**Kick-off memo: desktop robot arm kit for schools**

A regional education authority is tendering for robot arms for lower-secondary technology classes. Pupils will build the arm, program it and take it apart for the next year group. We will bid with a four-servo desktop robot arm with a gripper, sold as a kit. Plan for 3,000 kits a year. The tender's ceiling is €30 per kit, delivered, without controller.

The schools already own the controller. It weighs 45 g, has four 2.7 mm fixing holes on 49 × 58 mm, and must ride on the arm's base. It supplies 5 V at up to 3 A through standard three-pin servo headers of 2.54 mm pitch.

What the arm must do:
- Carry 20 g at a reach of at least 200 mm from its turning axis, and turn through at least 160°.
- Pick up pegs 10 to 15 mm across that stand 20 mm tall on the desk.
- Keep the peg within 10° of upright through the whole travel, with no more than the four servos.
- Stand unclamped, controller aboard, with 20 g at full reach in any direction it can turn. School desks may not be drilled.
- Stand on no more than 160 × 105 mm, the space marked for it on each desk.
- Weigh under 250 g without the controller, since class sets are carried between rooms.

Pupils have a screwdriver and a small spanner. There is no wet glue and no soldering. The kit must survive a yearly rebuild.

The authority requires single replacement pieces for five years, without a minimum order, and fasteners that any school can buy locally to a metric standard. Use is indoors, in lessons, with frequent stalls from programming errors.

Processes and suppliers are open.

# The design

**What four small servos can carry**

The controller's 3 A settles the servo. Four standard-size servos weigh about 160 g together, and each can draw over 1 A at stall. Four 9 g micro servos draw 0.7 A each at stall, 2.8 A in all. They give 0.13 N m at stall, and I count on half of that, 0.065 N m, as lasting torque. The arm has to live within it.

Turning, shoulder, elbow and jaws use up all four, so nothing is left to keep the peg upright. Links must do that. They also let me keep the elbow servo in the turret: it turns a 34 mm crank, and an 80 mm push link carries that angle to the tail of the left forearm. The alternative is a servo at the elbow itself.

With upper arm and forearm both 80 mm between pivots, I estimate 29 g for the gripper, 9 g for the forearms with their links and 19 g for the upper arm group. The shoulder is worst at 161° from the rearward horizontal, where it needs (58 g × 80 mm + 19 g × 40 mm) × 9.81 × cos 19° = 0.050 N m. A 9 g servo at the elbow would raise that to 0.057, and the elbow's own torque of about 0.04 would then react on the upper arm too: about 0.1 N m in all, beyond the lasting torque. The elbow needs 49 g × 9.81 × 80 mm = 0.038 N m, about 0.04 with the forearms. Both drives run one to one.

Reach is 14.5 mm from turning axis to shoulder, 75.6 for the upper arm at 161°, 80 for a level forearm and 53 from wrist to grip point: 223 mm.

**Sheet, and no tools to pay for**

The kit has 33 structural pieces in 25 shapes. Moulding them would need 25 cavities, which 3,000 kits at this price can't repay, and single spares would mean restarting a mould. I make every piece flat and laser-cut it from one 3 mm sheet, so a spare is one cut file. Acrylic cuts as easily. The pieces come to roughly 108 cm³, which is about 59 g in light plywood and 129 g in acrylic. That difference is far more than the 8 g left under the 250 g limit, and part of it would hang on the shoulder servo. Plywood it is, unfinished.

The turret is a box of two side plates, two struts, a floor and a rib. Tabs are 2.6 mm long in 3 mm sheet, so M3 screws into captive nuts draw the shoulders tight without glue. Each frame servo is clamped by a collar over its ears. Two nuts under the collar stop it 0.1 mm below the ears' face, so it grips without bending far.

The turning servo hangs under a plate on 20 mm standoffs, which clear the 18.2 mm of servo that hangs below the plate. The turret's floor is screwed to the servo's cross horn. With the arm stretched, the tipping moment is about 0.11 N m. The fore and aft horn screws stand 22 mm apart, so each sees about 5 N. The servo's own plastic bore takes this moment. A separate turntable bearing would relieve it, at the cost of more parts. How long the bore lasts must be tested; if it wears out early, the bearing goes in.

**Keeping the peg upright**

A rear link, 80 mm long, runs parallel to the upper arm from the right side plate to a triangle at the elbow. A second 80 mm link runs from the triangle to a lug on the gripper. These two parallelograms hold the gripper's attitude.

Pivots are M3 screws in 3.2 mm holes with lock nuts, so each joint can shift 0.2 mm. With the upper arm at 35° the rear link's line passes only 8.4 mm from the elbow: 0.6 mm over 8.4 mm is 4°. The top link adds 2° there.

The wrist has no room for a through screw, because the jaw servo sits in the way. A screw cutting its thread in 3 mm of wood could strip after a rebuild or two. Each forearm therefore turns on a 3.5 mm brass sleeve, clamped by an M2.5 screw to a nut trapped in a wooden insert.

**Jaws**

A crank and link would drive the jaws with few parts, but its leverage changes along a 90° stroke. I use gears of module 1.3, whose teeth are about 2 mm thick and can be cut in plywood. A 13-tooth pinion on the servo turns a 16-tooth gear bolted under the right jaw, and teeth on both jaw roots make the left one follow. Each jaw presses with 0.065 × 16/13 ÷ 2 ÷ 0.0306 m = 1.3 N, perhaps 0.9 N after losses. The price is depth: the right pivot's screw head hangs 16.9 mm below the wrist axis.

**Standing on the desk**

The base is 145 × 105 mm, with feet near its corners and the turret toward the front. The controller sits behind on M2.5 pillars, where it serves as ballast: 45 g × 9.81 × 106 mm from the front feet gives 0.047 N m. A 50 mm opening under the turret is set at 45°; set square, it would swallow the standoff holes.

Sideways the stance is short. A base 95 mm wide would stand only to 180 mm of reach, and going on to 223 mm costs at least 49 g × 43 mm = 2.1 kg mm. The full 105 mm moves the feet out 5 mm, worth at most 265 g × 5 mm = 1.3 kg mm, so the width alone would not cure it.

The side feet stand 45.5 mm from the centreline. At 223 mm the peg pulls about them with 20 g × 178 mm, the gripper with 29 g × 132 mm, and the arm with the jaw servo's lead adds 0.3 kg mm: 7.7 kg mm in all. Turret, base and controller hold against it with about 156 g × 44 mm = 6.9 kg mm. Two strips of 2 mm steel, each 60 × 20 mm, make up the rest. They lie under the controller's pillars, one on each side, and are held by the pillars' own screws. Their 37 g × 45.5 mm = 1.7 kg mm leaves 0.9 kg mm in hand.

**Leads and building**

The jaw servo's 250 mm lead can't reach the controller. It loops to the upper arm, is tied under the web and meets a 300 mm extension, whose socket is tied to the rib. The extension leaves over the rear strut; the slots in the side plates are spare.

Pupils build the base, with the steel strips under its pillars, and the turning servo first, then the floor, then rib and left upper arm with the struts. The two side plates follow, each with its servo and lever already fitted. Forearms and triangle come next, and the gripper, built aside, goes on before the top link and the leads. A side plate comes off again by its two screws, once its lever and link are freed from the rest of the arm.

**Check**

- 20 g at 200 mm: met at 223 mm, with 0.050 N m needed of 0.065 at the shoulder and about 0.04 at the elbow, before friction.
- Turn of 160°: met, 180°.
- Upright within 10°: to be tested. Play in the links takes about 6° at worst; sideways lean and slip of the peg in the jaws come on top. If they exceed the 4° left, the pivot holes must fit their screws more closely.
- Pegs 20 mm tall: met only in a ring 155 to 177 mm from the turning axis. The jaws' undersides come no lower than 11 mm, so flat objects can't be picked up. The authority must say whether this ring is enough; if not, the shoulder must sit lower.
- Pegs up to 15 mm across: to be tested. Each jaw then stands about 13° open, so friction must exceed 0.26, the peg's 20 g included, or the peg slides out and the jaws need rubber faces.
- Unclamped at full reach in any direction: met by the sums. With the controller aboard it stands at 223 mm all round; sideways is the worst, with 8.6 kg mm against 7.7. Without it, I estimate that it stands at full reach straight ahead, but only to 195 mm sideways. Software should hold the loaded turret to 150°/s, at which the outward pull takes 0.7 of the 0.9 kg mm in hand. The kit has no such software yet; it must be written for the schools' controller.
- Footprint: met, 145 × 105 mm, the whole width allowed.
- Mass: at most about 242 g of 250 by my estimate, too near to call met until a kit in the chosen plywood is weighed. The steel strips are 37 g of it, the base's extra width 3 g and the board's screws 2 g.
- Supply and controller: met by the pillars, on 49 × 58 mm, and the 2.54 mm plugs. The 2.8 A of 3 A must be measured on the chosen servos. The four M2.5 × 4 screws that hold the board are packed with the kit.
- Hand tools, no wet glue: met for every screw and nut, and the feet are self-adhesive. Nothing is soldered, as the plugs come crimped on their leads. Cable ties would need scissors as well, so the leads are held by two plastic-coated twist ties, packed already cut to length and closed by hand. The horns' screw holes are opened to 1.5 mm before packing.
- Yearly rebuild: to be tested. The pointed screws recut their nylon horns, lock nuts lose grip, and the wire in the twist ties tires with each bending. If they fail, the horns need through screws and nuts, and the kit spare lock nuts and ties.
- Stalls: to be tested. A stalled jaw servo puts 15 N on one wooden gear tooth; if it breaks, the gears must be coarser. Any stalled servo also heats its closed case with 0.7 A × 5 V = 3.5 W. How long it bears that must be measured, and the software must cut its pulse sooner.
- Single spares and standard fasteners: met for the wood and the steel strips, by one cut file per piece, and for the ordinary screws and nuts. The two wrist screws, with captive washers and a locking patch, are standard but may have to be ordered, and the brass sleeves and standoffs, the nylon washers and the pointed horn screws are trade items without an ISO standard. For these the rule on fasteners is missed: will the authority take them singly from our stock for five years? If not, their joints must be redrawn round ISO parts. Five years of single servos, horns, leads and feet must still be secured, from a supplier or our stock.
- €30: not costed. Untooled plywood, one sheet thickness, four equal servos and ungeared arm joints serve it; the steel strips add to it.

**Still open**

The model that follows has the trade items in its joints, which are not redrawn round ISO parts. The authority's answers on fasteners and the pick-up ring, the software, the supply of spares, the open tests and the costing hold up release.

design.py (build123d, millimetres) builds the pieces and their assembly, and ends with product, the parts list, where each made piece names the folder of its shop programs. Its other words: bodies: what moves as one, the first standing still; joins: how the copies of a body hold; joints: a tree, each at 0 in the pose drawn; loops: pins that close a linkage; couples: gears, screws, belts and cables; cables: drawn only; order: each copy with the way it comes from, and how far; show: about six seconds of the product at work; in_place: wound, tied or threaded where it sits; yearly: how many are made in a year; spec: the ratings, loads, sizes and flows of such a product; drives: what moves each axis; tools: tool points with their payload. Part 1 of 2:

FILE: design.py
"""Four-servo desktop robot arm: a kit of laser-cut plywood, M3 screws and SG90 micro servos.

The jaws point to -x. Left and right are as seen from behind the turret, so left is -y.
Every cut piece is drawn flat on z = 0, as it lies in the sheet.
"""
from math import acos, atan2, cos, degrees, dist, radians, sin, sqrt, tan

from build123d import *


# Sheet and fits
T = 3  # plywood
PLAY = 0.2  # in mortises and windows, and between links that turn on each other
TAB = 2.6  # tabs end just below the face, so that the screws draw the shoulders tight
LEAD_IN = 0.4
M3, M3_HOLE, M2_5, M2_5_HOLE, M2_HOLE = 3, 3.2, 2.5, 2.7, 2.2
HEAD_D, HEAD_H = 5.6, 2.4  # ISO 7045 M3
NUT_AF, NUT_H, LOCK_NUT_H = 5.5, 2.4, 4  # ISO 4032 and ISO 10511 M3
SMALL_HEAD_D, SMALL_HEAD_H, SMALL_NUT_AF, SMALL_NUT_H = 5, 2.1, 5, 2  # ISO 7045 and ISO 4032 M2.5
T_SLOT_LIP, T_SLOT_DEPTH = 4, 9.6
SPACER_D = 8

# SG90 servo: z runs along the shaft from the ears' upper face, x from the shaft toward the motor
SERVO_L, SERVO_W, SERVO_H, SERVO_OFFSET = 23, 12.5, 29.5, 5.5
EAR_SPAN, EAR_T, EAR_HOLES = 32, 2.5, 28
CASE_TOP, TOWER_TOP, SPLINE_TOP = 4.3, 8.6, 11.3
CASE_BOTTOM = SPLINE_TOP - SERVO_H
LID_H, COVER_SEAM = 4.5, -4
TOWER_D, BUMP_D, BUMP_AT = 11.8, 5.6, 5.7
SPLINE_D, SPLINE_ROOT_D, SPLINE_TEETH = 4.8, 4.4, 20
CASE_SCREW_INSET = 1.5
CASE_CORNERS = [(SERVO_OFFSET + i * (SERVO_L / 2 - CASE_SCREW_INSET), j * (SERVO_W / 2 - CASE_SCREW_INSET)) for i in (-1, 1) for j in (-1, 1)]
CASE_SCREWS = CASE_CORNERS[1:3]  # two opposite corners have screws
CASE_SCREW_D, CASE_SCREW_L, CASE_SCREW_SEAT = 1.2, 18, CASE_BOTTOM + 0.9
LEAD_EXIT = (SERVO_OFFSET - SERVO_L / 2, 0, CASE_BOTTOM + LID_H)
NOTCH_W, NOTCH_DEPTH = 5, 2  # lets the lead through a window
COLLAR_L, COLLAR_W, COLLAR_R, COLLAR_HOLES = 38.5, 27.5, 12.5, 19.4

# Horns, in the servo's coordinates
HUB_D, HUB_BOTTOM, HORN_T, HORN_TOP, HORN_TIP_R = 7, 9, 1.5, 13.9, 2.2
HORN_SEAT = HORN_TOP - HORN_T
HORN_HOLES, HORN_SCREWS, SHORT_HORN_TIP = (5, 7, 9), (11, 15), 7
# The cross horn's long arms lie fore and aft under the turret and take its tipping moment, the short ones its roll
FLOOR_SCREWS = [(-HORN_SCREWS[0], 0), (HORN_SCREWS[0], 0), (0, -SHORT_HORN_TIP), (0, SHORT_HORN_TIP)]
FLOOR_HOLE = 5  # passes the shaft screw, and leaves the floor standing on the hub
LEVER_AT = HORN_SEAT - T  # a lever lies round the hub, under the horn's arm

# Base
BASE_L, BASE_W, BASE_R, BASE_FRONT = 145, 105, 10, -48.5
FOOT_D, FOOT_H, FOOT_INSET = 10, 3, 7  # the feet keep the screw heads off the table
BASE_Z = FOOT_H
BASE_TOP = BASE_Z + T
OPENING, OPENING_R = 50, 2
YAW_PLATE = OPENING - 0.4  # sized to nest in the opening, but cut by a program of its own
POST_PITCH, POST_H, PILLAR_H, STANDOFF_AF = 43.6, 20, 6, 4.7
POSTS = [(-SERVO_OFFSET + i * POST_PITCH / 2, j * POST_PITCH / 2) for i in (-1, 1) for j in (-1, 1)]
BOARD_X, BOARD_HOLES = 64.5, (49, 58)  # the Raspberry Pi's pattern of M2.5 holes; four M2.5 x 4 screws, packed loose, hold the board
BALLAST_L, BALLAST_W, BALLAST_T, BALLAST_Y = 60, 20, 2, 32  # steel strips under the pillars, which keep the loaded arm from tipping sideways
PILLARS = [(BOARD_X + i * BOARD_HOLES[0] / 2, j * BOARD_HOLES[1] / 2) for i in (-1, 1) for j in (-1, 1)]
FEET = [(BASE_FRONT + x, j * (BASE_W / 2 - FOOT_INSET)) for x in (FOOT_INSET, BASE_L - FOOT_INSET) for j in (-1, 1)]
YAW_Z = BASE_TOP + POST_H

# Turret: x from the yaw axis, heights from the underside of the floor
FLOOR_Z = YAW_Z + HORN_TOP
SIDE_L, SIDE_BOTTOM, SIDE_TOP, SIDE_R = 58, -2.5, 44, 2
RIGHT_FRONT_TOP, RIGHT_REAR_TOP = 43, 53
OUTER = 26.5  # half the width over the side plates
INNER = OUTER - T
STRUT_X, STRUT_H, STRUT_TAB = 25, 20, 5.5
STRUT_TABS_AT = (STRUT_TAB / 2, STRUT_H - STRUT_TAB / 2)
BAY = STRUT_X - T / 2  # half the room between the struts
FLOOR_L = 44
FLOOR_TABS = {-1: (14, 10), 1: (10, 13)}  # front and rear tab on the left and right
RIB_TAB, RIB_FEET, RIB_BOSS_R, RIB_NECK_R, RIB_RISE = 10, (7, 6), 5.5, 2, 17  # feet and boss
RIB_ARCH_W, RIB_ARCH_H, RIB_ARCH_R = 27, 6, 3  # spans the horn's screws and passes a lead
CABLE_SLOT, CABLE_SLOT_AT = (3.6, 10), (19.3, 30.5)
SHOULDER = (-14.5, 31)

# Linkage
ARM, CRANK = 80, 34
TRIANGLE_REAR, TRIANGLE_TOP = (36, 15), (-8.5, 20.3)  # from the elbow
TRIANGLE_LOBE_R, TRIANGLE_HOLLOWS = 3.8, (38, 105, 24)  # lower, upper and front edge
UPPER_W, LINK_W, PUSH_W = 11, 7.2, 7.6
BOSS_R, PUSH_BOSS_R, HUB_R = 4.6, 5.4, 6.3
WEB_FROM, WEB_TO, WEB_RIM, WEB_WINDOW_R = 10.5, 69, 3, 1.5
HORN_ROOM_TO, HORN_ROOM_DEPTH = 19, 4  # in the web, for the horn and its screws
WEB_TABS = {-1: ((WEB_FROM, 17.5), (65.5, WEB_TO)), 1: ((21, 27), (59, 65))}
WEB_SCREWS = {-1: 45, 1: 35}
WEB_WINDOWS = ((52, 65), (14, 26))

# Planes of the links across the turret: the y of each one's left face
STEP = T + PLAY
Y_CRANK = -OUTER + LEVER_AT
Y_PUSH = Y_CRANK + STEP
Y_LEFT_FOREARM = Y_PUSH + STEP
Y_LEFT_UPPER = Y_LEFT_FOREARM + STEP
Y_RIB = Y_LEFT_UPPER + STEP
Y_RIGHT_UPPER = OUTER - LEVER_AT - T
Y_RIGHT_FOREARM = Y_RIGHT_UPPER + STEP
Y_TRIANGLE = Y_RIGHT_FOREARM + STEP
WEB_EDGES = {-1: Y_LEFT_UPPER + T, 1: Y_RIGHT_UPPER}

# Gripper: from the middle of the wrist axis
GRIPPER_W = Y_RIGHT_UPPER + T - Y_LEFT_UPPER
GRIPPER_Y = Y_LEFT_UPPER + GRIPPER_W / 2
GRIPPER_FRONT, GRIPPER_REAR, CLAMP_X = -26, 17, 13.7
DECK = EAR_T / 2 + T  # outer faces of the two plates
INSERT_L, INSERT_Y, LUG_R = 10.4, (SERVO_W + PLAY) / 2, 3.9
INSERT_SEAT = INSERT_Y + T + PLAY  # the rims of the plates, on which the wrist nuts bear
# Each forearm turns on a brass sleeve, with 0.5 of end play. The M2.5 wrist screw, 2.4 over its thread, passes between the plates.
# It is drawn snug, and clamps sleeve, washer and the plates' rims to a nut in the insert, so nothing turns on the thread
SLEEVE_D, SLEEVE_BORE, SLEEVE_L = 3.5, 2.6, 3.5
WASHER_D, WASHER_T = 6, 0.5  # ISO 7089 M2.5, let into the plates' edges
WRIST_SCREW_L, CAPTIVE_WASHERS = 10, ((5.1, 0.6), (5, 0.5))  # a spring washer, which follows the wood as it settles, and a small flat one
WRIST_SHANK = WRIST_SCREW_L - sum(t for _, t in CAPTIVE_WASHERS)
THRUST_D, THRUST_T = 6, 1  # nylon, under the heads of the jaws' pivot screws
MODULE, TEETH, PRESSURE_ANGLE, BACKLASH = 1.3, 13, 20, 0.16
LEFT_TEETH, RIGHT_TEETH = (1, 10), (0.5, 9)  # the first tooth, in pitches ahead of the line between the pivots, and the count
# A pinion on the servo's horn turns a gear that is bolted under the right jaw; both are cut as sectors
PINION_TEETH, PINION_SECTOR, GEAR_TEETH, GEAR_SECTOR, PINION_ARM_W = 13, 10, 16, 9, 6
PINION_SCREWS = HORN_SCREWS[:1]  # the pinion sits on the horn's hub, and its arm ends at the inner screw, so that it passes under the raised forearms
GRIP_RATIO, GRIP_CENTRES = GEAR_TEETH / PINION_TEETH, MODULE * (PINION_TEETH + GEAR_TEETH) / 2
JAW_Y = MODULE * TEETH / 2
JAW_X = -SERVO_OFFSET - sqrt(GRIP_CENTRES ** 2 - JAW_Y ** 2)
WING_ENDS = (JAW_X + M3_HOLE / 2 + PLAY, CLAMP_X - M3_HOLE / 2 - PLAY)  # the inserts carry the plates right up to their screws
DEDENDUM, ROOT_FILLET = 1.25 * MODULE, 0.38 * MODULE
JAW_Z = -DECK - STEP
FINGER_INNER, FINGER_OUTER, INNER_KNEE, OUTER_KNEE = -3, 4.6, -21.5, -23.5
JAW_HEEL, SERRATIONS, SERRATION_PITCH, SERRATION_DEPTH = -27, 5, 1.8, 0.9
JAW_PIN = (-11, 0.8)
JAW_SHAFT = (-SERVO_OFFSET, 0)
PINION_Z = -EAR_T / 2 - LEVER_AT - T
GEAR_Z = JAW_Z - 2 * T  # two spacers lie between jaw and gear

# Leads
WIRE_D = 1.2
PLUG_L, PLUG_W, PLUG_T, PLUG_PITCH = 14.5, 7.8, 2.6, 2.54  # JR servo plug
SOCKET_L, SOCKET_W, SOCKET_T, SOCKET_DEPTH, PIN_L, PIN_W = 18, 10.4, 4, 9, 6, 0.64  # its mate on the extension lead
TIE_W, TIE_T, TIE_HEAD, TIE_HEAD_H, TIE_SLOT = 2.5, 0.8, 4.4, 3.4, 2  # twist ties; the head is the room of their twisted and folded ends
WEB_TIE_AT, SOCKET_TIE_AT = (36, -1.2), (7.5, 15)  # on the web and on the rib
WEB_TIE_SPAN, SOCKET_TIE_SPAN = 3 * WIRE_D + PLAY, SOCKET_W  # what each tie goes round

# Pose, and the travel of the four servos; arm angles rise from the rearward horizontal
YAW, UPPER_ANGLE, CRANK_ANGLE, JAW_ANGLE = -8.5, 42, 15, 19
YAW_RANGE, UPPER_RANGE, CRANK_RANGE, JAW_RANGE = (-90, 90), (35, 161), (-40, 80), (0, 90)  # each jaw from shut; its servo turns 111 for that
SQUEEZE = 7  # the servo is sent so many jaw degrees past shut, which takes up 5 of play in gears and pivots and grips thin work


def polar(radius, angle, start=(0, 0)):
    return start[0] + radius * cos(radians(angle)), start[1] + radius * sin(radians(angle))


def plus(a, b):
    return a[0] + b[0], a[1] + b[1]


def bearing(a, b):
    return degrees(atan2(b[1] - a[1], b[0] - a[0]))


def tangent_point(centre, radius, start, hand):
    """Where a line from start touches the circle."""
    return polar(radius, bearing(centre, start) + hand * degrees(acos(radius / dist(centre, start))), centre)


def included_angle(a, b, c):
    """The angle of a triangle between its sides a and b."""
    return degrees(acos((a * a + b * b - c * c) / (2 * a * b)))


# ---------------------------------------------------------------- features shared by the sketches

def holes(points, d=M3_HOLE):
    with Locations(*points):
        Circle(d / 2, mode=Mode.SUBTRACT)


def bar(start, end, width):
    with Locations(((start + end) / 2, 0)):
        SlotCenterToCenter(end - start, width)


def patch(x0, x1, y0, y1, mode=Mode.ADD):
    with Locations(((x0 + x1) / 2, (y0 + y1) / 2)):
        Rectangle(abs(x1 - x0), abs(y1 - y0), mode=mode)


def tab(root, outward, width):
    """A tenon on an edge, with a lead-in at both corners."""
    half = width / 2
    with Locations(Location(root, outward)):
        Polygon((0, -half), (TAB - LEAD_IN, -half), (TAB, LEAD_IN - half), (TAB, half - LEAD_IN), (TAB - LEAD_IN, half), (0, half), align=None)


def mortise(x, y, length, height):
    with Locations((x, y)):
        Rectangle(length + PLAY, height + PLAY, mode=Mode.SUBTRACT)


def t_slot(edge, inward):
    """Room for an M3 screw and its captive nut."""
    with Locations(Location(edge, inward)):
        patch(0, T_SLOT_DEPTH, -M3_HOLE / 2, M3_HOLE / 2, Mode.SUBTRACT)
        patch(T_SLOT_LIP, T_SLOT_LIP + NUT_H + PLAY, -(NUT_AF + PLAY) / 2, (NUT_AF + PLAY) / 2, Mode.SUBTRACT)


def servo_window(x=0, y=0, notch=False):
    mortise(x, y, SERVO_L, SERVO_W)
    if notch:
        patch(x, x - SERVO_L / 2 - NOTCH_DEPTH, y - NOTCH_W / 2, y + NOTCH_W / 2, Mode.SUBTRACT)


def collar_holes(x=0, y=0):
    holes([(x, y + j * COLLAR_HOLES / 2) for j in (-1, 1)])


def horn_seat(screws=HORN_SCREWS):
    """A lever's boss round the horn's hub, and the holes for the horn's screws."""
    Circle(HUB_R)
    holes([(0, 0)], HUB_D + PLAY)
    holes([(x, 0) for x in screws], M2_HOLE)


def tie_slots(at, span):
    """The two slots of a twist tie that goes round something so wide along y."""
    for side in (-1, 1):
        mortise(at[0], at[1] + side * (span + TIE_SLOT + PLAY) / 2, TIE_W + 2 * PLAY, TIE_SLOT)


def floor_tabs(side):
    front, rear = FLOOR_TABS[side]
    return (-FLOOR_L / 2, front - FLOOR_L / 2), (FLOOR_L / 2 - rear, FLOOR_L / 2)


def side_plate_openings(side):
    x, z = SHOULDER[0] + SERVO_OFFSET, SHOULDER[1]
    servo_window(x, z)
    collar_holes(x, z)
    for strut in (-STRUT_X, STRUT_X):
        holes([(strut, STRUT_H / 2)])
        for height in STRUT_TABS_AT:
            mortise(strut, height, T, STRUT_TAB)
    for a, b in floor_tabs(side):
        mortise((a + b) / 2, T / 2, b - a, T)
    with Locations(CABLE_SLOT_AT):
        Rectangle(*CABLE_SLOT, mode=Mode.SUBTRACT)


def web_seat(side):
    holes([(WEB_SCREWS[side], 0)])
    for a, b in WEB_TABS[side]:
        mortise((a + b) / 2, 0, b - a, T)


# ---------------------------------------------------------------- base

def make_base_plate():
    with BuildPart() as plate:
        with BuildSketch():
            with Locations((BASE_FRONT + BASE_L / 2, 0)):
                RectangleRounded(BASE_L, BASE_W, BASE_R)
            with Locations((-SERVO_OFFSET, 0)):
                RectangleRounded(OPENING, OPENING, OPENING_R, rotation=45, mode=Mode.SUBTRACT)
            holes(POSTS)
            holes(PILLARS, M2_5_HOLE)
        extrude(amount=T)
    return plate.part


def make_yaw_plate():
    with BuildPart() as plate:
        with BuildSketch():
            RectangleRounded(YAW_PLATE, YAW_PLATE, OPENING_R)
            servo_window()
            collar_holes()
            with GridLocations(POST_PITCH, POST_PITCH, 2, 2):
                Circle(M3_HOLE / 2, mode=Mode.SUBTRACT)
        extrude(amount=T)
    return plate.part


def make_ballast_strip():
    """A steel strip for one side, drawn from the middle of the board; turned half round, it fits the other."""
    with BuildPart() as strip:
        with BuildSketch():
            with Locations((0, BALLAST_Y)):
                RectangleRounded(BALLAST_L, BALLAST_W, SIDE_R)
            holes([(i * BOARD_HOLES[0] / 2, BOARD_HOLES[1] / 2) for i in (-1, 1)], M2_5_HOLE)
        extrude(amount=BALLAST_T)
    return strip.part


def make_collar():
    with BuildPart() as collar:
        with BuildSketch():
            RectangleRounded(COLLAR_L, COLLAR_W, COLLAR_R)
            servo_window(notch=True)
            collar_holes()
        extrude(amount=T)
    return collar.part


# ---------------------------------------------------------------- turret

def make_floor():
    with BuildPart() as floor:
        with BuildSketch():
            Rectangle(FLOOR_L, 2 * INNER)
            for side in (-1, 1):
                for a, b in floor_tabs(side):
                    tab(((a + b) / 2, side * INNER), 90 * side, b - a)
            for end, foot in zip((-1, 1), RIB_FEET):
                mortise(end * (FLOOR_L - foot) / 2, Y_RIB + T / 2, foot, T)
            holes([(0, 0)], FLOOR_HOLE)
            holes(FLOOR_SCREWS, M2_HOLE)
        extrude(amount=T)
    return floor.part


def make_left_plate():
    with BuildPart() as plate:
        with BuildSketch() as outline:
            patch(-SIDE_L / 2, SIDE_L / 2, SIDE_BOTTOM, SIDE_TOP)
            fillet(outline.vertices(), SIDE_R)
            side_plate_openings(-1)
        extrude(amount=T)
    return plate.part


def make_right_plate():
    with BuildPart() as plate:
        with BuildSketch() as outline:
            Polygon((-SIDE_L / 2, SIDE_BOTTOM), (SIDE_L / 2, SIDE_BOTTOM), (SIDE_L / 2, RIGHT_REAR_TOP), (-SIDE_L / 2, RIGHT_FRONT_TOP), align=None)
            fillet(outline.vertices(), SIDE_R)
            side_plate_openings(1)
            holes([plus(SHOULDER, TRIANGLE_REAR)])  # the rear link's pivot
        extrude(amount=T)
    return plate.part


def make_strut():
    with BuildPart() as strut:
        with BuildSketch():
            patch(-INNER, INNER, 0, STRUT_H)
            for end, outward in ((-INNER, 180), (INNER, 0)):
                for height in STRUT_TABS_AT:
                    tab((end, height), outward, STRUT_TAB)
                t_slot((end, STRUT_H / 2), outward + 180)
            mortise(Y_RIB + T / 2, STRUT_H / 2, T, RIB_TAB)
        extrude(amount=T)
    return strut.part


def make_rib():
    peak = STRUT_H + (BAY - SHOULDER[0]) * tan(radians(RIB_RISE))
    foot_of_slope = (-BAY, STRUT_H)
    touch = tangent_point(SHOULDER, RIB_BOSS_R, foot_of_slope, -1)
    with BuildPart() as rib:
        with BuildSketch() as outline:
            Polygon((-BAY, T), (BAY, T), (BAY, STRUT_H), (SHOULDER[0], peak), touch, foot_of_slope, align=None)
            with Locations(SHOULDER):
                Circle(RIB_BOSS_R)
            fillet(outline.vertices().filter_by(lambda v: SHOULDER[0] < v.X < 0 and STRUT_H < v.Y < peak)[0], RIB_NECK_R)
            for end, foot in zip((-1, 1), RIB_FEET):
                tab((end * BAY, STRUT_H / 2), 90 - 90 * end, RIB_TAB)
                tab((end * (BAY + FLOOR_L / 2 - foot) / 2, T), -90, BAY - FLOOR_L / 2 + foot)
            with Locations((0, T)):
                RectangleRounded(RIB_ARCH_W, 2 * RIB_ARCH_H, RIB_ARCH_R, mode=Mode.SUBTRACT)
            tie_slots(SOCKET_TIE_AT, SOCKET_TIE_SPAN)
            holes([SHOULDER])
        extrude(amount=T)
    return rib.part


# ---------------------------------------------------------------- arm

def make_left_upper_arm():
    with BuildPart() as arm:
        with BuildSketch():
            bar(0, ARM, UPPER_W)
            holes([(0, 0), (ARM, 0)])
            web_seat(-1)
        extrude(amount=T)
    return arm.part


def make_right_upper_arm():
    with BuildPart() as arm:
        with BuildSketch():
            bar(0, ARM, UPPER_W)
            horn_seat()
            holes([(ARM, 0)])
            web_seat(1)
        extrude(amount=T)
    return arm.part


def make_web():
    left, right = WEB_EDGES[-1], WEB_EDGES[1]
    with BuildPart() as web:
        with BuildSketch():
            patch(WEB_FROM, WEB_TO, left, right)
            patch(WEB_FROM, HORN_ROOM_TO, right - HORN_ROOM_DEPTH, right, Mode.SUBTRACT)
            for side, edge in WEB_EDGES.items():
                for a, b in WEB_TABS[side]:
                    tab(((a + b) / 2, edge), 90 * side, b - a)
                t_slot((WEB_SCREWS[side], edge), -90 * side)
            for (a, b), far_edge in zip(WEB_WINDOWS, (right, right - HORN_ROOM_DEPTH)):
                with Locations(((a + b) / 2, (left + far_edge) / 2)):
                    RectangleRounded(b - a, far_edge - left - 2 * WEB_RIM, WEB_WINDOW_R, mode=Mode.SUBTRACT)
            tie_slots(WEB_TIE_AT, WEB_TIE_SPAN)
        extrude(amount=T)
    return web.part


def make_elbow_crank():
    with BuildPart() as crank:
        with BuildSketch():
            bar(0, CRANK, PUSH_W)
            horn_seat()
            holes([(CRANK, 0)])
        extrude(amount=T)
    return crank.part


def make_push_link():
    with BuildPart() as link:
        with BuildSketch():
            bar(0, ARM, PUSH_W)
            with Locations((ARM, 0)):
                Circle(PUSH_BOSS_R)
            holes([(0, 0), (ARM, 0)])
        extrude(amount=T)
    return link.part


def make_level_link():
    with BuildPart() as link:
        with BuildSketch():
            bar(0, ARM, LINK_W)
            holes([(0, 0), (ARM, 0)])
        extrude(amount=T)
    return link.part


def make_left_forearm():
    with BuildPart() as arm:
        with BuildSketch():
            bar(-ARM, CRANK, LINK_W)
            Circle(BOSS_R)
            holes([(0, 0), (CRANK, 0)])
            holes([(-ARM, 0)], SLEEVE_D + PLAY)
        extrude(amount=T)
    return arm.part


def make_right_forearm():
    with BuildPart() as arm:
        with BuildSketch():
            bar(-ARM, 0, LINK_W)
            Circle(BOSS_R)
            holes([(0, 0)])
            holes([(-ARM, 0)], SLEEVE_D + PLAY)
        extrude(amount=T)
    return arm.part


def make_triangle():
    """Three round lobes, joined by hollow arcs that run into them."""
    pivots = [(0, 0), TRIANGLE_REAR, TRIANGLE_TOP]
    edges = []
    for a, b, radius in zip(pivots, pivots[1:] + pivots[:1], TRIANGLE_HOLLOWS):
        reach = radius + TRIANGLE_LOBE_R
        centre = polar(reach, bearing(a, b) - included_angle(reach, dist(a, b), reach), a)
        edges.append([polar(TRIANGLE_LOBE_R, bearing(end, centre), end) for end in (a, b)])
    with BuildPart() as triangle:
        with BuildSketch():
            with BuildLine():
                for (start, end), following, radius in zip(edges, edges[1:] + edges[:1], TRIANGLE_HOLLOWS):
                    hollow = RadiusArc(start, end, radius)
                    TangentArc(end, following[0], tangent=hollow % 1)
            make_face()
            holes(pivots)
        extrude(amount=T)
    return triangle.part


def make_spacer():
    with BuildPart() as spacer:
        with BuildSketch():
            Circle(SPACER_D / 2)
            holes([(0, 0)])
        extrude(amount=T)
    return spacer.part


# ---------------------------------------------------------------- gripper

def make_gripper_plate():
    with BuildPart() as plate:
        with BuildSketch() as outline:
            patch(GRIPPER_FRONT, GRIPPER_REAR, -GRIPPER_W / 2, GRIPPER_W / 2)
            fillet(outline.vertices(), SIDE_R)
            servo_window(notch=True)
            Rectangle(INSERT_L + PLAY, 2 * INSERT_SEAT, mode=Mode.SUBTRACT)
            with GridLocations(1, GRIPPER_W, 1, 2):
                Rectangle(WASHER_D + PLAY, 2 * WASHER_T, mode=Mode.SUBTRACT)
            holes([(x, j * JAW_Y) for x in (JAW_X, -CLAMP_X, CLAMP_X) for j in (-1, 1)])
        extrude(amount=T)
    return plate.part


def insert_cross():
    """The post stands in both gripper plates, the wings lie between them, and the pivot hole traps a nut."""
    Rectangle(INSERT_L, 2 * DECK)
    patch(*WING_ENDS, -EAR_T / 2, EAR_T / 2)
    RegularPolygon((SMALL_NUT_AF + PLAY) / 2, 6, major_radius=False, mode=Mode.SUBTRACT)


def make_wrist_insert():
    with BuildPart() as insert:
        with BuildSketch():
            insert_cross()
        extrude(amount=T)
    return insert.part


def make_wrist_lug():
    front, rear = (-INSERT_L / 2, DECK), (INSERT_L / 2, DECK)
    touch = tangent_point(TRIANGLE_TOP, LUG_R, rear, 1), tangent_point(TRIANGLE_TOP, LUG_R, front, -1)
    with BuildPart() as lug:
        with BuildSketch():
            insert_cross()
            with BuildLine():
                edges = Polyline(touch[1], front, rear, touch[0])
                TangentArc(*touch, tangent=edges % 1)
            make_face()
            holes([TRIANGLE_TOP])
        extrude(amount=T)
    return lug.part


def tooth(teeth):
    # One tooth along +x; each flank is an arc through three points of the involute
    pitch = MODULE * teeth / 2
    base = pitch * cos(radians(PRESSURE_ANGLE))
    involute = lambda r: degrees(tan(acos(base / r)) - acos(base / r))
    half = lambda r: 90 / teeth - degrees(BACKLASH / 4 / pitch) + involute(pitch) - involute(r)
    upper, lower = ([polar(r, way * half(r)) for r in (base, pitch + MODULE / 4, pitch + MODULE)] for way in (1, -1))
    with BuildSketch(mode=Mode.PRIVATE) as profile:
        with BuildLine():
            Polyline(upper[0], (0, 0), lower[0])
            ThreePointArc(*lower)
            Line(lower[2], upper[2])
            ThreePointArc(*upper)
        make_face()
    return profile.sketch


def sector(sketch, teeth, first, count, way=1):
    """A gear of so many teeth at the root of the lever in the sketch. Only count of them are cut, from the angle first on."""
    root, profile = MODULE * teeth / 2 - DEDENDUM, tooth(teeth)
    Circle(root)
    with PolarLocations(0, count, first, way * count * 360 / teeth):
        add(profile)
    fillet(sketch.vertices().filter_by(lambda v: abs(dist((0, 0), (v.X, v.Y)) - root) < 0.01), ROOT_FILLET)


def jaw_outline(sketch, side, first_tooth, count):
    """A shut jaw, pointing to -x: a cranked, serrated finger on a gear."""
    face = -JAW_Y + PLAY / 4
    serrations = [(JAW_HEEL - k * SERRATION_PITCH / 2, face + k % 2 * SERRATION_DEPTH) for k in range(2 * SERRATIONS)]
    finger = [(0, FINGER_OUTER), (OUTER_KNEE, FINGER_OUTER), *serrations[::-1], (INNER_KNEE, FINGER_INNER), (0, FINGER_INNER)]
    Polygon(*[(x, side * y) for x, y in finger[::side]], align=None)
    sector(sketch, TEETH, side * (-90 - first_tooth * 360 / TEETH), count, side)
    holes([(0, 0)])


def make_left_jaw():
    with BuildPart() as jaw:
        with BuildSketch() as outline:
            jaw_outline(outline, -1, *LEFT_TEETH)
        extrude(amount=T)
    return jaw.part


def make_right_jaw():
    with BuildPart() as jaw:
        with BuildSketch() as outline:
            jaw_outline(outline, 1, *RIGHT_TEETH)
            holes([JAW_PIN])
        extrude(amount=T)
    return jaw.part


def make_grip_pinion():
    """The horn is screwed to its arm along +x, and the teeth lie opposite; it fits either way up."""
    with BuildPart() as pinion:
        with BuildSketch() as outline:
            bar(0, PINION_SCREWS[-1], PINION_ARM_W)
            sector(outline, PINION_TEETH, 180 - (PINION_SECTOR - 1) * 180 / PINION_TEETH, PINION_SECTOR)
            horn_seat(PINION_SCREWS)
        extrude(amount=T)
    return pinion.part


def make_grip_gear():
    """It turns on the right jaw's pivot, and its arm along -x is bolted to the finger; it fits either way up."""
    pin = -dist((0, 0), JAW_PIN)
    with BuildPart() as gear:
        with BuildSketch() as outline:
            bar(pin, 0, SPACER_D)
            sector(outline, GEAR_TEETH, -(GEAR_SECTOR - 1) * 180 / GEAR_TEETH, GEAR_SECTOR)
            holes([(0, 0), (pin, 0)])
        extrude(amount=T)
    return gear.part


# ---------------------------------------------------------------- bought pieces

UP, DOWN = (Align.CENTER, Align.CENTER, Align.MIN), (Align.CENTER, Align.CENTER, Align.MAX)


def spline():
    Polygon(*[polar((SPLINE_ROOT_D if k % 2 else SPLINE_D) / 2, k * 180 / SPLINE_TEETH) for k in range(2 * SPLINE_TEETH)], align=None)


def make_servo_case():
    # Motor, gear train, potentiometer and control board are sealed inside the bought unit
    with BuildPart() as case:
        with BuildSketch(Plane.XY.offset(CASE_BOTTOM)):
            with Locations((SERVO_OFFSET, 0)):
                RectangleRounded(SERVO_L, SERVO_W, 1)
        extrude(amount=CASE_TOP - CASE_BOTTOM)
        chamfer(case.edges().group_by(Axis.Z)[0], 0.4)
        with BuildSketch():  # ears
            with Locations((SERVO_OFFSET, 0)):
                RectangleRounded(EAR_SPAN, SERVO_W - 0.5, 1)
                with GridLocations(EAR_HOLES, 1, 2, 1):
                    Circle(1, mode=Mode.SUBTRACT)
                with GridLocations(EAR_SPAN, 1, 2, 1):
                    Rectangle(EAR_SPAN - EAR_HOLES, 1.1, mode=Mode.SUBTRACT)
        extrude(amount=-EAR_T)
        with BuildSketch(Plane.XY.offset(CASE_TOP)):  # gear tower
            Circle(TOWER_D / 2)
            bar(0, BUMP_AT, BUMP_D)
        extrude(amount=TOWER_TOP - CASE_TOP)
        for seam in (CASE_BOTTOM + LID_H, COVER_SEAM):  # lid, middle and gear cover
            with BuildSketch(Plane.XY.offset(seam)):
                with Locations((SERVO_OFFSET, 0)):
                    Rectangle(SERVO_L + 1, SERVO_W + 1)
                    RectangleRounded(SERVO_L - 0.4, SERVO_W - 0.4, 0.8, mode=Mode.SUBTRACT)
            extrude(amount=0.25, mode=Mode.SUBTRACT)
        with Locations(*[(x, y, CASE_BOTTOM) for x, y in CASE_CORNERS]):
            Box(3.2, 3.2, CASE_SCREW_SEAT - CASE_BOTTOM, align=UP, mode=Mode.SUBTRACT)
        with Locations(*[(x, y, CASE_BOTTOM) for x, y in CASE_SCREWS]):
            Cylinder(CASE_SCREW_D / 2, CASE_SCREW_L + 2, align=UP, mode=Mode.SUBTRACT)
        with Locations(LEAD_EXIT):
            Box(3, 3 * WIRE_D + 0.4, WIRE_D + 0.4, mode=Mode.SUBTRACT)
        with Locations((0, 0, TOWER_TOP)):  # the output's bearing, and the room of its gear
            Cylinder(SPLINE_D / 2 + 0.03, TOWER_TOP, align=DOWN, mode=Mode.SUBTRACT)
        with Locations((0, 0, CASE_TOP - 0.1)):
            Cylinder(4.9, 3.2, align=UP, mode=Mode.SUBTRACT)
    return case.part


def make_servo_output():
    with BuildPart() as output:
        with Locations((0, 0, 0.1)):
            Cylinder(SPLINE_D / 2, HUB_BOTTOM - 0.1, align=UP)
        with Locations((0, 0, CASE_TOP)):
            Cylinder(4.7, 3, align=UP)
        with BuildSketch(Plane.XY.offset(HUB_BOTTOM)):
            spline()
        extrude(amount=SPLINE_TOP - HUB_BOTTOM)
        with Locations((0, 0, SPLINE_TOP)):
            Hole(1, 6)
    return output.part


def horn(*arms):
    """A moulded nylon horn from the servo's bag, from each arm's angle and its holes that are opened to take screws."""
    with BuildPart() as moulding:
        with BuildSketch(Plane.XY.offset(HORN_SEAT)):
            for angle, screws in arms:
                tip = screws[-1]
                with Locations(Location((0, 0), angle)):
                    Polygon((0, -3), (tip, -HORN_TIP_R), (tip, HORN_TIP_R), (0, 3), align=None)
                with Locations(polar(tip, angle)):
                    Circle(HORN_TIP_R)
                holes([polar(r, angle) for r in HORN_HOLES if r < screws[0]], 1)
                holes([polar(r, angle) for r in screws], 1.5)
        extrude(amount=HORN_T)
        with Locations((0, 0, HUB_BOTTOM)):
            Cylinder(HUB_D / 2, HORN_TOP - HUB_BOTTOM, align=UP)
        with BuildSketch(Plane.XY.offset(HUB_BOTTOM)):
            spline()
        extrude(amount=SPLINE_TOP - HUB_BOTTOM, mode=Mode.SUBTRACT)
        with Locations((0, 0, HORN_TOP)):
            CounterBoreHole(M2_HOLE / 2, 2.3, HORN_T)
    return moulding.part


def make_single_horn():
    return horn((0, HORN_SCREWS))


def make_cross_horn():
    return horn((0, HORN_SCREWS), (90, (SHORT_HORN_TIP,)), (180, HORN_SCREWS), (270, (SHORT_HORN_TIP,)))


def make_screw(length, d=M3, head_d=HEAD_D, head_h=HEAD_H, point=None):
    """Cross-recess pan head screw; point: the length of a tapping screw's tip."""
    tip_r, taper = (0.1 * d, point) if point else (0.38 * d, 0.12 * d)
    with BuildPart() as screw:
        with BuildSketch(Plane.XZ):
            with BuildLine():
                rim = Polyline((0.28 * head_d, head_h), (0, head_h), (0, -length), (tip_r, -length), (d / 2, taper - length),
                               (d / 2, 0), (head_d / 2, 0), (head_d / 2, 0.4 * head_h))
                TangentArc(rim @ 1, rim @ 0, tangent=(0, 1))
            make_face()
        revolve(axis=Axis.Z)
        for plane in (Plane.XZ, Plane.YZ):
            with BuildSketch(plane):
                Polygon((-0.08 * head_d, 0.3 * head_h), (0.08 * head_d, 0.3 * head_h), (0.27 * head_d, head_h), (-0.27 * head_d, head_h), align=None)
            extrude(amount=0.06 * head_d, both=True, mode=Mode.SUBTRACT)
    return screw.part


def make_wrist_screw():
    """Combination screw; the face of its last captive washer lies on z = 0."""
    z = WRIST_SCREW_L - WRIST_SHANK
    with BuildPart() as screw:
        with Locations((0, 0, z)):
            add(make_screw(WRIST_SCREW_L, M2_5, SMALL_HEAD_D, SMALL_HEAD_H))
        for d, t in CAPTIVE_WASHERS:
            with Locations((0, 0, z)):
                Cylinder(d / 2, t, align=DOWN)
            z -= t
    return screw.part


def hexagon(across_flats, height, thread=M3):
    """A tapped hexagon with chamfered corners."""
    r = across_flats / 2
    with BuildPart() as blank:
        with BuildSketch():
            RegularPolygon(r, 6, major_radius=False)
        extrude(amount=height)
        with BuildSketch(Plane.XZ):
            lower = [(thread / 2, 0.25), (thread / 2 + 0.25, 0), (r - 0.05, 0), (r + 0.65, 0.4)]
            Polygon(*lower, *[(x, height - z) for x, z in reversed(lower)], align=None)
        revolve(axis=Axis.Z, mode=Mode.INTERSECT)
    return blank.part


def make_nut():
    return hexagon(NUT_AF, NUT_H)


def make_lock_nut():
    with BuildPart() as nut:
        add(make_nut())
        with Locations((0, 0, NUT_H)):
            Cylinder(2.6, LOCK_NUT_H - NUT_H, align=UP)
        fillet(nut.edges().group_by(Axis.Z)[-1], 0.6)
        with Locations((0, 0, LOCK_NUT_H)):
            CounterBoreHole(M3 / 2, 1.85, 0.3)
    return nut.part


def make_wrist_nut():
    return hexagon(SMALL_NUT_AF, SMALL_NUT_H, M2_5)


def make_standoff(height, thread):
    return hexagon(STANDOFF_AF, height, thread)


def make_ring(outside, bore, length):
    """A washer or a sleeve."""
    with BuildPart() as ring:
        with BuildSketch():
            Circle(outside / 2)
            holes([(0, 0)], bore)
        extrude(amount=length)
    return ring.part


def make_tie(span, height):
    """A twist tie, drawn tight and its ends folded in, through a sheet on z = 0 and round something of that height on it."""
    with BuildPart() as tie:
        with BuildSketch(Plane.YZ):
            with Locations((0, (T + height) / 2)):
                RectangleRounded(span + 2 * TIE_T, T + height + 2 * TIE_T, TIE_T)
                Rectangle(span, T + height, mode=Mode.SUBTRACT)
        extrude(amount=TIE_W / 2, both=True)
        with Locations((0, 0, T + height)):
            Box(TIE_HEAD, TIE_HEAD, TIE_HEAD_H, align=UP)
    return tie.part


def make_foot():
    with BuildPart() as foot:
        Cone(FOOT_D / 2 - 0.8, FOOT_D / 2, FOOT_H, align=DOWN)
    return foot.part


def make_plug():
    """Three-way servo plug; the lead enters at the origin and the sockets open to +x."""
    with BuildPart() as plug:
        Box(PLUG_L, PLUG_W, PLUG_T, align=(Align.MIN, Align.CENTER, Align.CENTER))
        chamfer(plug.edges().filter_by(Axis.X).group_by(Axis.Z)[0], 0.5)  # the key
        with GridLocations(1, PLUG_PITCH, 1, 3):
            with Locations((PLUG_L, 0, 0)):
                Box(2 * PIN_L + 1, 1, 1, mode=Mode.SUBTRACT)
            with Locations((PLUG_L - 5, 0, PLUG_T / 2)):  # latch windows
                Box(2, 1.6, 1.2, mode=Mode.SUBTRACT)
            with Locations((PLUG_L - 7.5, -0.65, PLUG_T / 2), (PLUG_L - 7.5, 0.65, PLUG_T / 2)):
                Box(3, 0.3, 1.2, mode=Mode.SUBTRACT)
        Box(3, PLUG_W - 1.2, WIRE_D + 0.4, mode=Mode.SUBTRACT)
    return plug.part


def make_socket():
    """Shrouded pins for a servo plug; the lead enters at the origin and the mouth opens to +x."""
    with BuildPart() as socket:
        Box(SOCKET_L, SOCKET_W, SOCKET_T, align=(Align.MIN, Align.CENTER, Align.CENTER))
        with BuildSketch(Plane.YZ.offset(SOCKET_L)) as mouth:
            Rectangle(PLUG_W + PLAY, PLUG_T + PLAY)
            chamfer(mouth.vertices().group_by(Axis.Y)[0], 0.5)  # the key
        extrude(amount=-SOCKET_DEPTH, mode=Mode.SUBTRACT)
        with BuildSketch(Plane.YZ.offset(SOCKET_L - SOCKET_DEPTH)):
            with GridLocations(PLUG_PITCH, 1, 3, 1):
                Rectangle(PIN_W, PIN_W)
        extrude(amount=PIN_L)
        Box(3, PLUG_W - 1.2, WIRE_D + 0.4, mode=Mode.SUBTRACT)
    return socket.part


# ---------------------------------------------------------------- the pose

TURRET = Pos(0, 0, FLOOR_Z) * Rot(0, 0, YAW)
ELBOW = polar(ARM, UPPER_ANGLE, SHOULDER)
WRIST = polar(-ARM, CRANK_ANGLE, ELBOW)
CRANK_PIN, TAIL = polar(CRANK, CRANK_ANGLE, SHOULDER), polar(CRANK, CRANK_ANGLE, ELBOW)
REAR_FOOT, REAR_HEAD = plus(SHOULDER, TRIANGLE_REAR), plus(ELBOW, TRIANGLE_REAR)
TOP_PIN, LUG_PIN = plus(ELBOW, TRIANGLE_TOP), plus(WRIST, TRIANGLE_TOP)
GRIPPER = TURRET * Pos(WRIST[0], GRIPPER_Y, WRIST[1])
UPPER_ARM = TURRET * Pos(SHOULDER[0], 0, SHOULDER[1]) * Rot(0, -UPPER_ANGLE, 0)
LEFT_PIVOT, RIGHT_PIVOT = (JAW_X, -JAW_Y), (JAW_X, JAW_Y)
MESH_LINE = bearing(RIGHT_PIVOT, JAW_SHAFT)
GEAR_ANGLE = bearing(JAW_PIN, (0, 0)) - JAW_ANGLE
PINION_ANGLE = MESH_LINE + (MESH_LINE - GEAR_ANGLE + 360 / GEAR_TEETH) * GRIP_RATIO  # a gap faces each tooth of the gear, and the arm stays behind the shaft
GEAR_PIN = polar(-dist((0, 0), JAW_PIN), GEAR_ANGLE, RIGHT_PIVOT)


def across(at, y, way=1, angle=0):
    """A place on the turret's side view at y, with its z toward the right (1) or the left (-1)."""
    return TURRET * Pos(at[0], y, at[1]) * Rot(0, -angle, 0) * Rot(-90 * way, 0, 0)


def upright(at, y, angle=0):
    """A cut piece that stands in the side view with its left face at y."""
    return across(at, y + T, -1, angle)


def on_gripper(at, z, angle=0, way=1):
    return GRIPPER * Pos(*at, z) * Rot(0, 0, angle) * Rot(90 - 90 * way, 0, 0)


FLIP = Rot(180, 0, 0)
# Servos in the order turret, elbow, shoulder, jaws
SERVOS = [Pos(0, 0, YAW_Z) * Rot(0, 0, 180), across(SHOULDER, -OUTER), across(SHOULDER, OUTER, -1), on_gripper(JAW_SHAFT, -EAR_T / 2, 0, -1)]
HORNS = [Pos(0, 0, YAW_Z) * Rot(0, 0, YAW), across(SHOULDER, -OUTER, 1, CRANK_ANGLE), across(SHOULDER, OUTER, -1, UPPER_ANGLE),
         on_gripper(JAW_SHAFT, -EAR_T / 2, PINION_ANGLE, -1)]
# Each collar is drawn down on two stop nuts, 0.1 lower than the servo's ears, so it grips them without bending far
COLLAR_BOLTS = [servo * Pos(SERVO_OFFSET, j * COLLAR_HOLES / 2, T) for servo in SERVOS[:3] for j in (-1, 1)]
STRUT_BOLTS = [across((x, STRUT_H / 2), side * OUTER, side, 90) for side in (-1, 1) for x in (-STRUT_X, STRUT_X)]
WEB_BOLTS = [across(polar(WEB_SCREWS[side], UPPER_ANGLE, SHOULDER), WEB_EDGES[side] + side * T, side, UPPER_ANGLE + 90) for side in (-1, 1)]
CLAMP_BOLTS = [on_gripper((CLAMP_X, j * JAW_Y), -DECK, j * 15, -1) for j in (-1, 1)]
CLAMP_GRIP = 2 * T + EAR_T

# Pivots: where the screw's head bears, and the grip up to its lock nut, which is set so that the links swing freely and is never drawn tight
SHORT_PIVOTS = [
    (across(SHOULDER, Y_LEFT_UPPER, -1), STEP + T),
    (across(CRANK_PIN, Y_CRANK, -1), STEP + T),
    (across(ELBOW, Y_LEFT_FOREARM, -1), STEP + T),
    (across(TAIL, Y_PUSH, -1), STEP + T),
    (across(REAR_HEAD, Y_TRIANGLE + T), STEP + T),
    (across(TOP_PIN, Y_TRIANGLE + T), STEP + T),
]
LONG_PIVOTS = [
    (across(REAR_FOOT, Y_RIGHT_FOREARM, -1), OUTER - Y_RIGHT_FOREARM),
    (across(ELBOW, Y_TRIANGLE + T), 2 * STEP + T),
    (across(LUG_PIN, GRIPPER_Y + INSERT_Y, -1), Y_RIGHT_FOREARM + T - GRIPPER_Y - INSERT_Y),
]
# The jaws' pivot screws are long enough to pass the nylon rings of their nuts by two threads and more
JAW_PIVOTS = [(on_gripper(at, z - THRUST_T, 0, -1), DECK - z + THRUST_T) for at, z in ((LEFT_PIVOT, JAW_Z), (RIGHT_PIVOT, GEAR_Z))]
GEAR_BOLT = (on_gripper(GEAR_PIN, GEAR_Z, 0, -1), 3 * T)  # drawn tight: gear, spacer and jaw turn as one
WRIST_RIMS = [across(WRIST, GRIPPER_Y + side * GRIPPER_W / 2, side) for side in (-1, 1)]

# The plugs of the four servos and of the extension lead, and the hank that three of the leads are tied in
COIL_AT, COIL_R, COIL_TURNS = (-13.5, -13.8), 3.6, 4  # the spare length of the extension lead, rolled up on the turret's floor
SOCKET = across(SOCKET_TIE_AT, Y_RIB + T + SOCKET_T / 2) * Pos(SOCKET_DEPTH / 2, 0, 0) * Rot(0, 0, 180)
PLUGS = [
    Pos(18, 31, BASE_TOP + PLUG_T / 2) * Rot(0, 0, 150),
    Pos(46, 21.5, 22.5) * Rot(0, 0, 106) * Rot(0, -32, 0) * Rot(90, 0, 0),
    Pos(46, 12.5, BASE_TOP + PLUG_T / 2) * Rot(0, 0, 163),
    SOCKET * Pos(PLUG_L + SOCKET_L - SOCKET_DEPTH, 0, 0) * Rot(0, 0, 180),
    TURRET * Pos(44, -9.5, 0) * Rot(0, 0, 18) * Rot(90, 0, 0),
]
HANK_R, HANK_PITCH, HANK_LOOP_AT, HANK_LOOP_R = 5.2, 4, 14, 3.8
HANK = Pos(66.5, -1.5, BASE_TOP + HANK_LOOP_R + 3 * WIRE_D) * Rot(0, 0, -24) * Rot(90, 0, 0)


def nut_on(head, grip):
    return head * Pos(0, 0, -grip) * FLIP


if __name__ == "__main__":
    collar, strut, level_link, spacer, gripper_plate = make_collar(), make_strut(), make_level_link(), make_spacer(), make_gripper_plate()
    case, output, single_horn, plug, foot = make_servo_case(), make_servo_output(), make_single_horn(), make_plug(), make_foot()
    m3x12, m3x14, m3x16, m3x18, m3x25 = (make_screw(length) for length in (12, 14, 16, 18, 25))
    ballast_strip = make_ballast_strip()
    short_screw, wrist_screw = make_screw(8, M2_5, SMALL_HEAD_D, SMALL_HEAD_H), make_wrist_screw()
    case_screw, shaft_screw, horn_screw = make_screw(CASE_SCREW_L, CASE_SCREW_D, 2.2, 0.8), make_screw(5, 2, 4, 1.6), make_screw(6, 2, 3.8, 1.66, point=1.6)
    nut, lock_nut, wrist_nut, post, pillar = make_nut(), make_lock_nut(), make_wrist_nut(), make_standoff(POST_H, M3), make_standoff(PILLAR_H, M2_5)
    washer, sleeve, thrust_washer = make_ring(WASHER_D, M2_5_HOLE, WASHER_T), make_ring(SLEEVE_D, SLEEVE_BORE, SLEEVE_L), make_ring(THRUST_D, M3_HOLE, THRUST_T)
    assembly = Compound(children=[
        Pos(0, 0, BASE_Z) * make_base_plate(),  # Base plate-1
        *[Pos(BOARD_X, 0, BASE_TOP) * Rot(0, 0, turn) * ballast_strip for turn in (0, 180)],  # Ballast strip
        Pos(-SERVO_OFFSET, 0, YAW_Z) * make_yaw_plate(),  # Yaw plate-1
        *[servo * Pos(SERVO_OFFSET, 0, -EAR_T - T) * collar for servo in SERVOS[:3]],  # Collar
        TURRET * make_floor(),  # Turret floor-1
        upright((0, 0), -OUTER) * make_left_plate(),  # Left side plate-1
        upright((0, 0), INNER) * make_right_plate(),  # Right side plate-1
        *[TURRET * Plane.YZ.offset(x - T / 2).location * strut for x in (-STRUT_X, STRUT_X)],  # Strut
        upright((0, 0), Y_RIB) * make_rib(),  # Rib-1
        upright(SHOULDER, Y_LEFT_UPPER, UPPER_ANGLE) * make_left_upper_arm(),  # Left upper arm-1
        upright(SHOULDER, Y_RIGHT_UPPER, UPPER_ANGLE) * make_right_upper_arm(),  # Right upper arm-1
        UPPER_ARM * Pos(0, 0, -T / 2) * make_web(),  # Web-1
        upright(SHOULDER, Y_CRANK, CRANK_ANGLE) * make_elbow_crank(),  # Elbow crank-1
        upright(CRANK_PIN, Y_PUSH, UPPER_ANGLE) * make_push_link(),  # Push link-1
        upright(REAR_FOOT, Y_RIGHT_FOREARM, UPPER_ANGLE) * level_link,  # Level link-1
        upright(LUG_PIN, Y_RIGHT_FOREARM, CRANK_ANGLE) * level_link,  # Level link-2
        upright(ELBOW, Y_LEFT_FOREARM, CRANK_ANGLE) * make_left_forearm(),  # Left forearm-1
        upright(ELBOW, Y_RIGHT_FOREARM, CRANK_ANGLE) * make_right_forearm(),  # Right forearm-1
        upright(ELBOW, Y_TRIANGLE) * make_triangle(),  # Triangle-1
        upright(REAR_FOOT, INNER - T) * spacer,  # Spacer-1
        upright(LUG_PIN, GRIPPER_Y + INSERT_Y + T) * spacer,  # Spacer-2
        *[on_gripper(at, JAW_Z - T) * spacer for at in (RIGHT_PIVOT, GEAR_PIN)],  # Spacer
        *[on_gripper((0, 0), side * DECK, 0, -side) * gripper_plate for side in (1, -1)],  # Gripper plate
        upright(WRIST, GRIPPER_Y - INSERT_Y - T) * make_wrist_insert(),  # Wrist insert-1
        upright(WRIST, GRIPPER_Y + INSERT_Y) * make_wrist_lug(),  # Wrist lug-1
        on_gripper(LEFT_PIVOT, JAW_Z, JAW_ANGLE) * make_left_jaw(),  # Left jaw-1
        on_gripper(RIGHT_PIVOT, JAW_Z, -JAW_ANGLE) * make_right_jaw(),  # Right jaw-1
        on_gripper(JAW_SHAFT, PINION_Z, PINION_ANGLE) * make_grip_pinion(),  # Grip pinion-1
        on_gripper(RIGHT_PIVOT, GEAR_Z, GEAR_ANGLE) * make_grip_gear(),  # Grip gear-1
        *[servo * case for servo in SERVOS],  # Servo case
        *[place * output for place in HORNS],  # Servo output
        *[servo * Pos(x, y, CASE_SCREW_SEAT) * FLIP * case_screw for servo in SERVOS for x, y in CASE_SCREWS],  # Servo case screw
        HORNS[0] * make_cross_horn(),  # Cross horn-1
        *[place * single_horn for place in HORNS[1:]],  # Single horn
        *[place * Pos(0, 0, HORN_SEAT) * shaft_screw for place in HORNS],  # Shaft screw
        *[TURRET * Pos(x, y, T) * horn_screw for x, y in FLOOR_SCREWS],  # Horn screw
        *[place * Pos(x, 0, LEVER_AT) * FLIP * horn_screw for place in HORNS[1:3] for x in HORN_SCREWS],  # Horn screw
        *[HORNS[3] * Pos(x, 0, LEVER_AT) * FLIP * horn_screw for x in PINION_SCREWS],  # Horn screw

        *[Pos(x, y, BASE_TOP) * post for x, y in POSTS],  # Long standoff
        *[Pos(x, y, BASE_TOP + BALLAST_T) * pillar for x, y in PILLARS],  # Short standoff
        *[Pos(x, y, BASE_Z) * FLIP * m3x12 for x, y in POSTS],  # Standoff screw
        *[Pos(x, y, YAW_Z + T) * m3x12 for x, y in POSTS],  # Standoff screw
        *[Pos(x, y, BASE_Z) * FLIP * short_screw for x, y in PILLARS],  # Short screw
        *[place * m3x12 for place in COLLAR_BOLTS + STRUT_BOLTS + WEB_BOLTS + CLAMP_BOLTS],  # Frame screw
        *[nut_on(place, CLAMP_GRIP) * nut for place in COLLAR_BOLTS],  # Nut
        *[nut_on(place, T + T_SLOT_LIP) * Rot(0, 0, 90) * nut for place in STRUT_BOLTS],  # Nut
        *[nut_on(place, T + T_SLOT_LIP) * nut for place in WEB_BOLTS],  # Nut
        *[nut_on(place, CLAMP_GRIP) * nut for place in CLAMP_BOLTS],  # Nut
        *[place * m3x12 for place, _ in SHORT_PIVOTS],  # Pivot screw
        *[place * m3x16 for place, _ in LONG_PIVOTS],  # Long pivot screw
        JAW_PIVOTS[0][0] * m3x18,  # Left pivot screw-1
        JAW_PIVOTS[1][0] * m3x25,  # Right pivot screw-1
        GEAR_BOLT[0] * m3x14,  # Jaw pin screw-1
        *[nut_on(place, grip) * lock_nut for place, grip in SHORT_PIVOTS + LONG_PIVOTS + JAW_PIVOTS + [GEAR_BOLT]],  # Lock nut
        *[place * FLIP * thrust_washer for place, _ in JAW_PIVOTS],  # Thrust washer
        *[rim * Pos(0, 0, SLEEVE_L) * wrist_screw for rim in WRIST_RIMS],  # Wrist screw with thread lock
        *[rim * sleeve for rim in WRIST_RIMS],  # Wrist sleeve
        *[rim * FLIP * washer for rim in WRIST_RIMS],  # Wrist washer
        *[nut_on(rim, GRIPPER_W / 2 - INSERT_SEAT) * wrist_nut for rim in WRIST_RIMS],  # Wrist nut
        *[nut_on(place, T) * nut for place in COLLAR_BOLTS],  # Nut
        *[Pos(x, y, BASE_Z) * foot for x, y in FEET],  # Foot
        *[place * plug for place in PLUGS],  # Plug
        SOCKET * make_socket(),  # Extension socket-1
        across(SOCKET_TIE_AT, Y_RIB) * make_tie(SOCKET_TIE_SPAN, SOCKET_T),  # Socket tie-1
        UPPER_ARM * Pos(*WEB_TIE_AT, T / 2) * FLIP * make_tie(WEB_TIE_SPAN, WIRE_D + PLAY),  # Lead tie-1
    ])


def copies(piece, *numbers):
    return [f"{piece}-{n}" for n in numbers]


CUT_PIECES = {
    "Base plate": "base_plate", "Yaw plate": "yaw_plate", "Collar": "collar", "Turret floor": "floor", "Left side plate": "left_plate",
    "Right side plate": "right_plate", "Strut": "strut", "Rib": "rib", "Left upper arm": "left_upper_arm", "Right upper arm": "right_upper_arm",
    "Web": "web", "Elbow crank": "elbow_crank", "Push link": "push_link", "Level link": "level_link", "Left forearm": "left_forearm",
    "Right forearm": "right_forearm", "Triangle": "triangle", "Spacer": "spacer", "Gripper plate": "gripper_plate", "Wrist insert": "wrist_insert",
    "Wrist lug": "wrist_lug", "Left jaw": "left_jaw", "Right jaw": "right_jaw", "Grip pinion": "grip_pinion", "Grip gear": "grip_gear",
}
SG90 = "SG90 9 g micro servo, 4.8 to 6 V, 0.13 N m, with motor, nylon gears, potentiometer and control board"


def tapped(height, thread, pitch):
    return [{"male": False, "d": thread, "pitch": pitch, "from": [0, 0, 0], "to": [0, 0, height]}]


def servo_unit(n):
    """The copies that make up one servo, as it is bought."""
    return [f"Servo case-{n}", *copies("Servo case screw", 2 * n - 1, 2 * n), f"Servo output-{n}"]


def horn_screws(n):
    """The turret's horn has four, the elbow's and the shoulder's two, the jaws' one."""
    counts = [len(screws) for screws in (FLOOR_SCREWS, HORN_SCREWS, HORN_SCREWS, PINION_SCREWS)]
    return copies("Horn screw", *range(sum(counts[:n - 1]) + 1, sum(counts[:n]) + 1))


def drive_end(n, horn_copy):
    return [f"Servo output-{n}", horn_copy, f"Shaft screw-{n}", *horn_screws(n)]


def wrist_pivot(n):
    """Nut, washer, sleeve and screw on the left (1) or the right (2)."""
    return [f"Wrist {piece}-{n}" for piece in ("nut", "washer", "sleeve", "screw with thread lock")]


def bolts(*numbers):
    return copies("Frame screw", *numbers) + copies("Nut", *numbers)


def stop_nuts(n):
    return copies("Nut", 2 * n + 13, 2 * n + 14)


def pivot(n):
    """Screw and lock nut of the nth pivot."""
    screws = [*copies("Pivot screw", *range(1, len(SHORT_PIVOTS) + 1)), *copies("Long pivot screw", *range(1, len(LONG_PIVOTS) + 1)),
              "Left pivot screw-1", "Right pivot screw-1", "Jaw pin screw-1"]
    return [screws[n - 1], f"Lock nut-{n}"]


def point(place):
    return [round(v, 4) for v in place.position]


def direction(frame, x, y, z):
    return [round(v, 6) for v in (frame * Pos(x, y, z)).position - frame.position]


ABOVE, BELOW = [0, 0, 1], [0, 0, -1]
FRONT, REAR, LEFT, RIGHT = direction(TURRET, -1, 0, 0), direction(TURRET, 1, 0, 0), direction(TURRET, 0, -1, 0), direction(TURRET, 0, 1, 0)
OVER_WEB = direction(UPPER_ARM, 0, 0, 1)


def put(names, side, travel=30):
    return {"put": names if isinstance(names, list) else [names], "from": side, "travel": travel}


def fit_pivot(n, head_side, travel=20):
    screw, nut = pivot(n)
    return [put(screw, head_side, travel), put(nut, [-v for v in head_side], 7)]


def fit_servo(n, plate, outside):
    """The screws through the plate from inside; stop nuts, servo, collar and nuts from outside."""
    return [{"put": [plate]}, put(copies("Frame screw", 2 * n - 1, 2 * n), [-v for v in outside]), put(stop_nuts(n), outside),
            put(servo_unit(n), outside), put(f"Collar-{n}", outside), put(copies("Nut", 2 * n - 1, 2 * n), outside)]


def fit_horn(n, lever, horn_copy, lever_side, shaft_side, more=()):
    """The horn is screwed to its lever aside, then pressed on the centred servo's spline."""
    return [{"group": f"lever {n}", "steps": [{"put": [horn_copy]}, put(lever, lever_side), *[put(screw, lever_side) for screw in horn_screws(n)], *more]},
            put(f"@lever {n}", shaft_side), put(f"Shaft screw-{n}", shaft_side)]


def fit_wrist(n, side):
    """The washer drops into its recess behind the forearm; sleeve and screw come through the forearm."""
    _, washer, sleeve, screw = wrist_pivot(n)
    return [put(washer, ABOVE, 10), put(sleeve, side), put(screw, side)]


def arm_hinge(name, on, moves, at, y, **more):
    return {"name": name, "type": "hinge", "on": on, "moves": moves, "at": point(across(at, y)), "axis": LEFT, **more}


def gripper_hinge(name, on, moves, at, z, axis, **more):
    return {"name": name, "type": "hinge", "on": on, "moves": moves, "at": point(on_gripper(at, z)), "axis": axis, **more}


def from_pose(limits, drawn):
    return [round(v - drawn, 1) for v in limits]


def jaw_servo(opening):
    return round((opening - JAW_ANGLE) * GRIP_RATIO, 1)


def pose(yaw, upper, crank, opening, seconds):
    return {"move": {"turret": yaw - YAW, "shoulder": upper - UPPER_ANGLE, "elbow": crank - CRANK_ANGLE, "grip": jaw_servo(opening)}, "seconds": seconds}


def run(body, frame, flat, *points):
    """A stretch of a flat lead, carried by body; flat: the way in which its wires lie side by side."""
    return [(body, (frame * Pos(*p)).position, Vector(direction(frame, *flat))) for p in points]


def from_servo(n, body):
    x, y, z = LEAD_EXIT
    return run(body, SERVOS[n - 1], (0, 1, 0), (x + 1, y, z), (x - 1, y, z))


def into_plug(n, body="base"):
    return run(body, PLUGS[n - 1], (0, 1, 0), (-2.5, 0, 0), (1, 0, 0))


def hank_loop(layer):
    """Through the wrap, round the loop and back; layer 0 lies innermost."""
    gap, r = (layer + 0.5) * (WIRE_D + 0.1), HANK_LOOP_R + layer * (WIRE_D + 0.1)
    loop = [(*polar(r, angle, (HANK_LOOP_AT, 0)), 0) for angle in range(-90, 91, 45)]
    return run("base", HANK, (0, 0, 1), (-3, -gap, 0), (6, -gap, 0), *loop, (6, gap, 0), (-3, gap, 0))


def hank_wrap():
    """The outermost lead's end goes about one and a half times round the others."""
    turns = [(HANK_PITCH * (2 - angle / 360) - 2, *polar(HANK_R, angle)) for angle in range(90, 601, 30)]
    return run("base", HANK, (1, 0, 1), (9, HANK_R + 0.5, 1.5)) + run("base", HANK, (1, 0, 0), *turns)
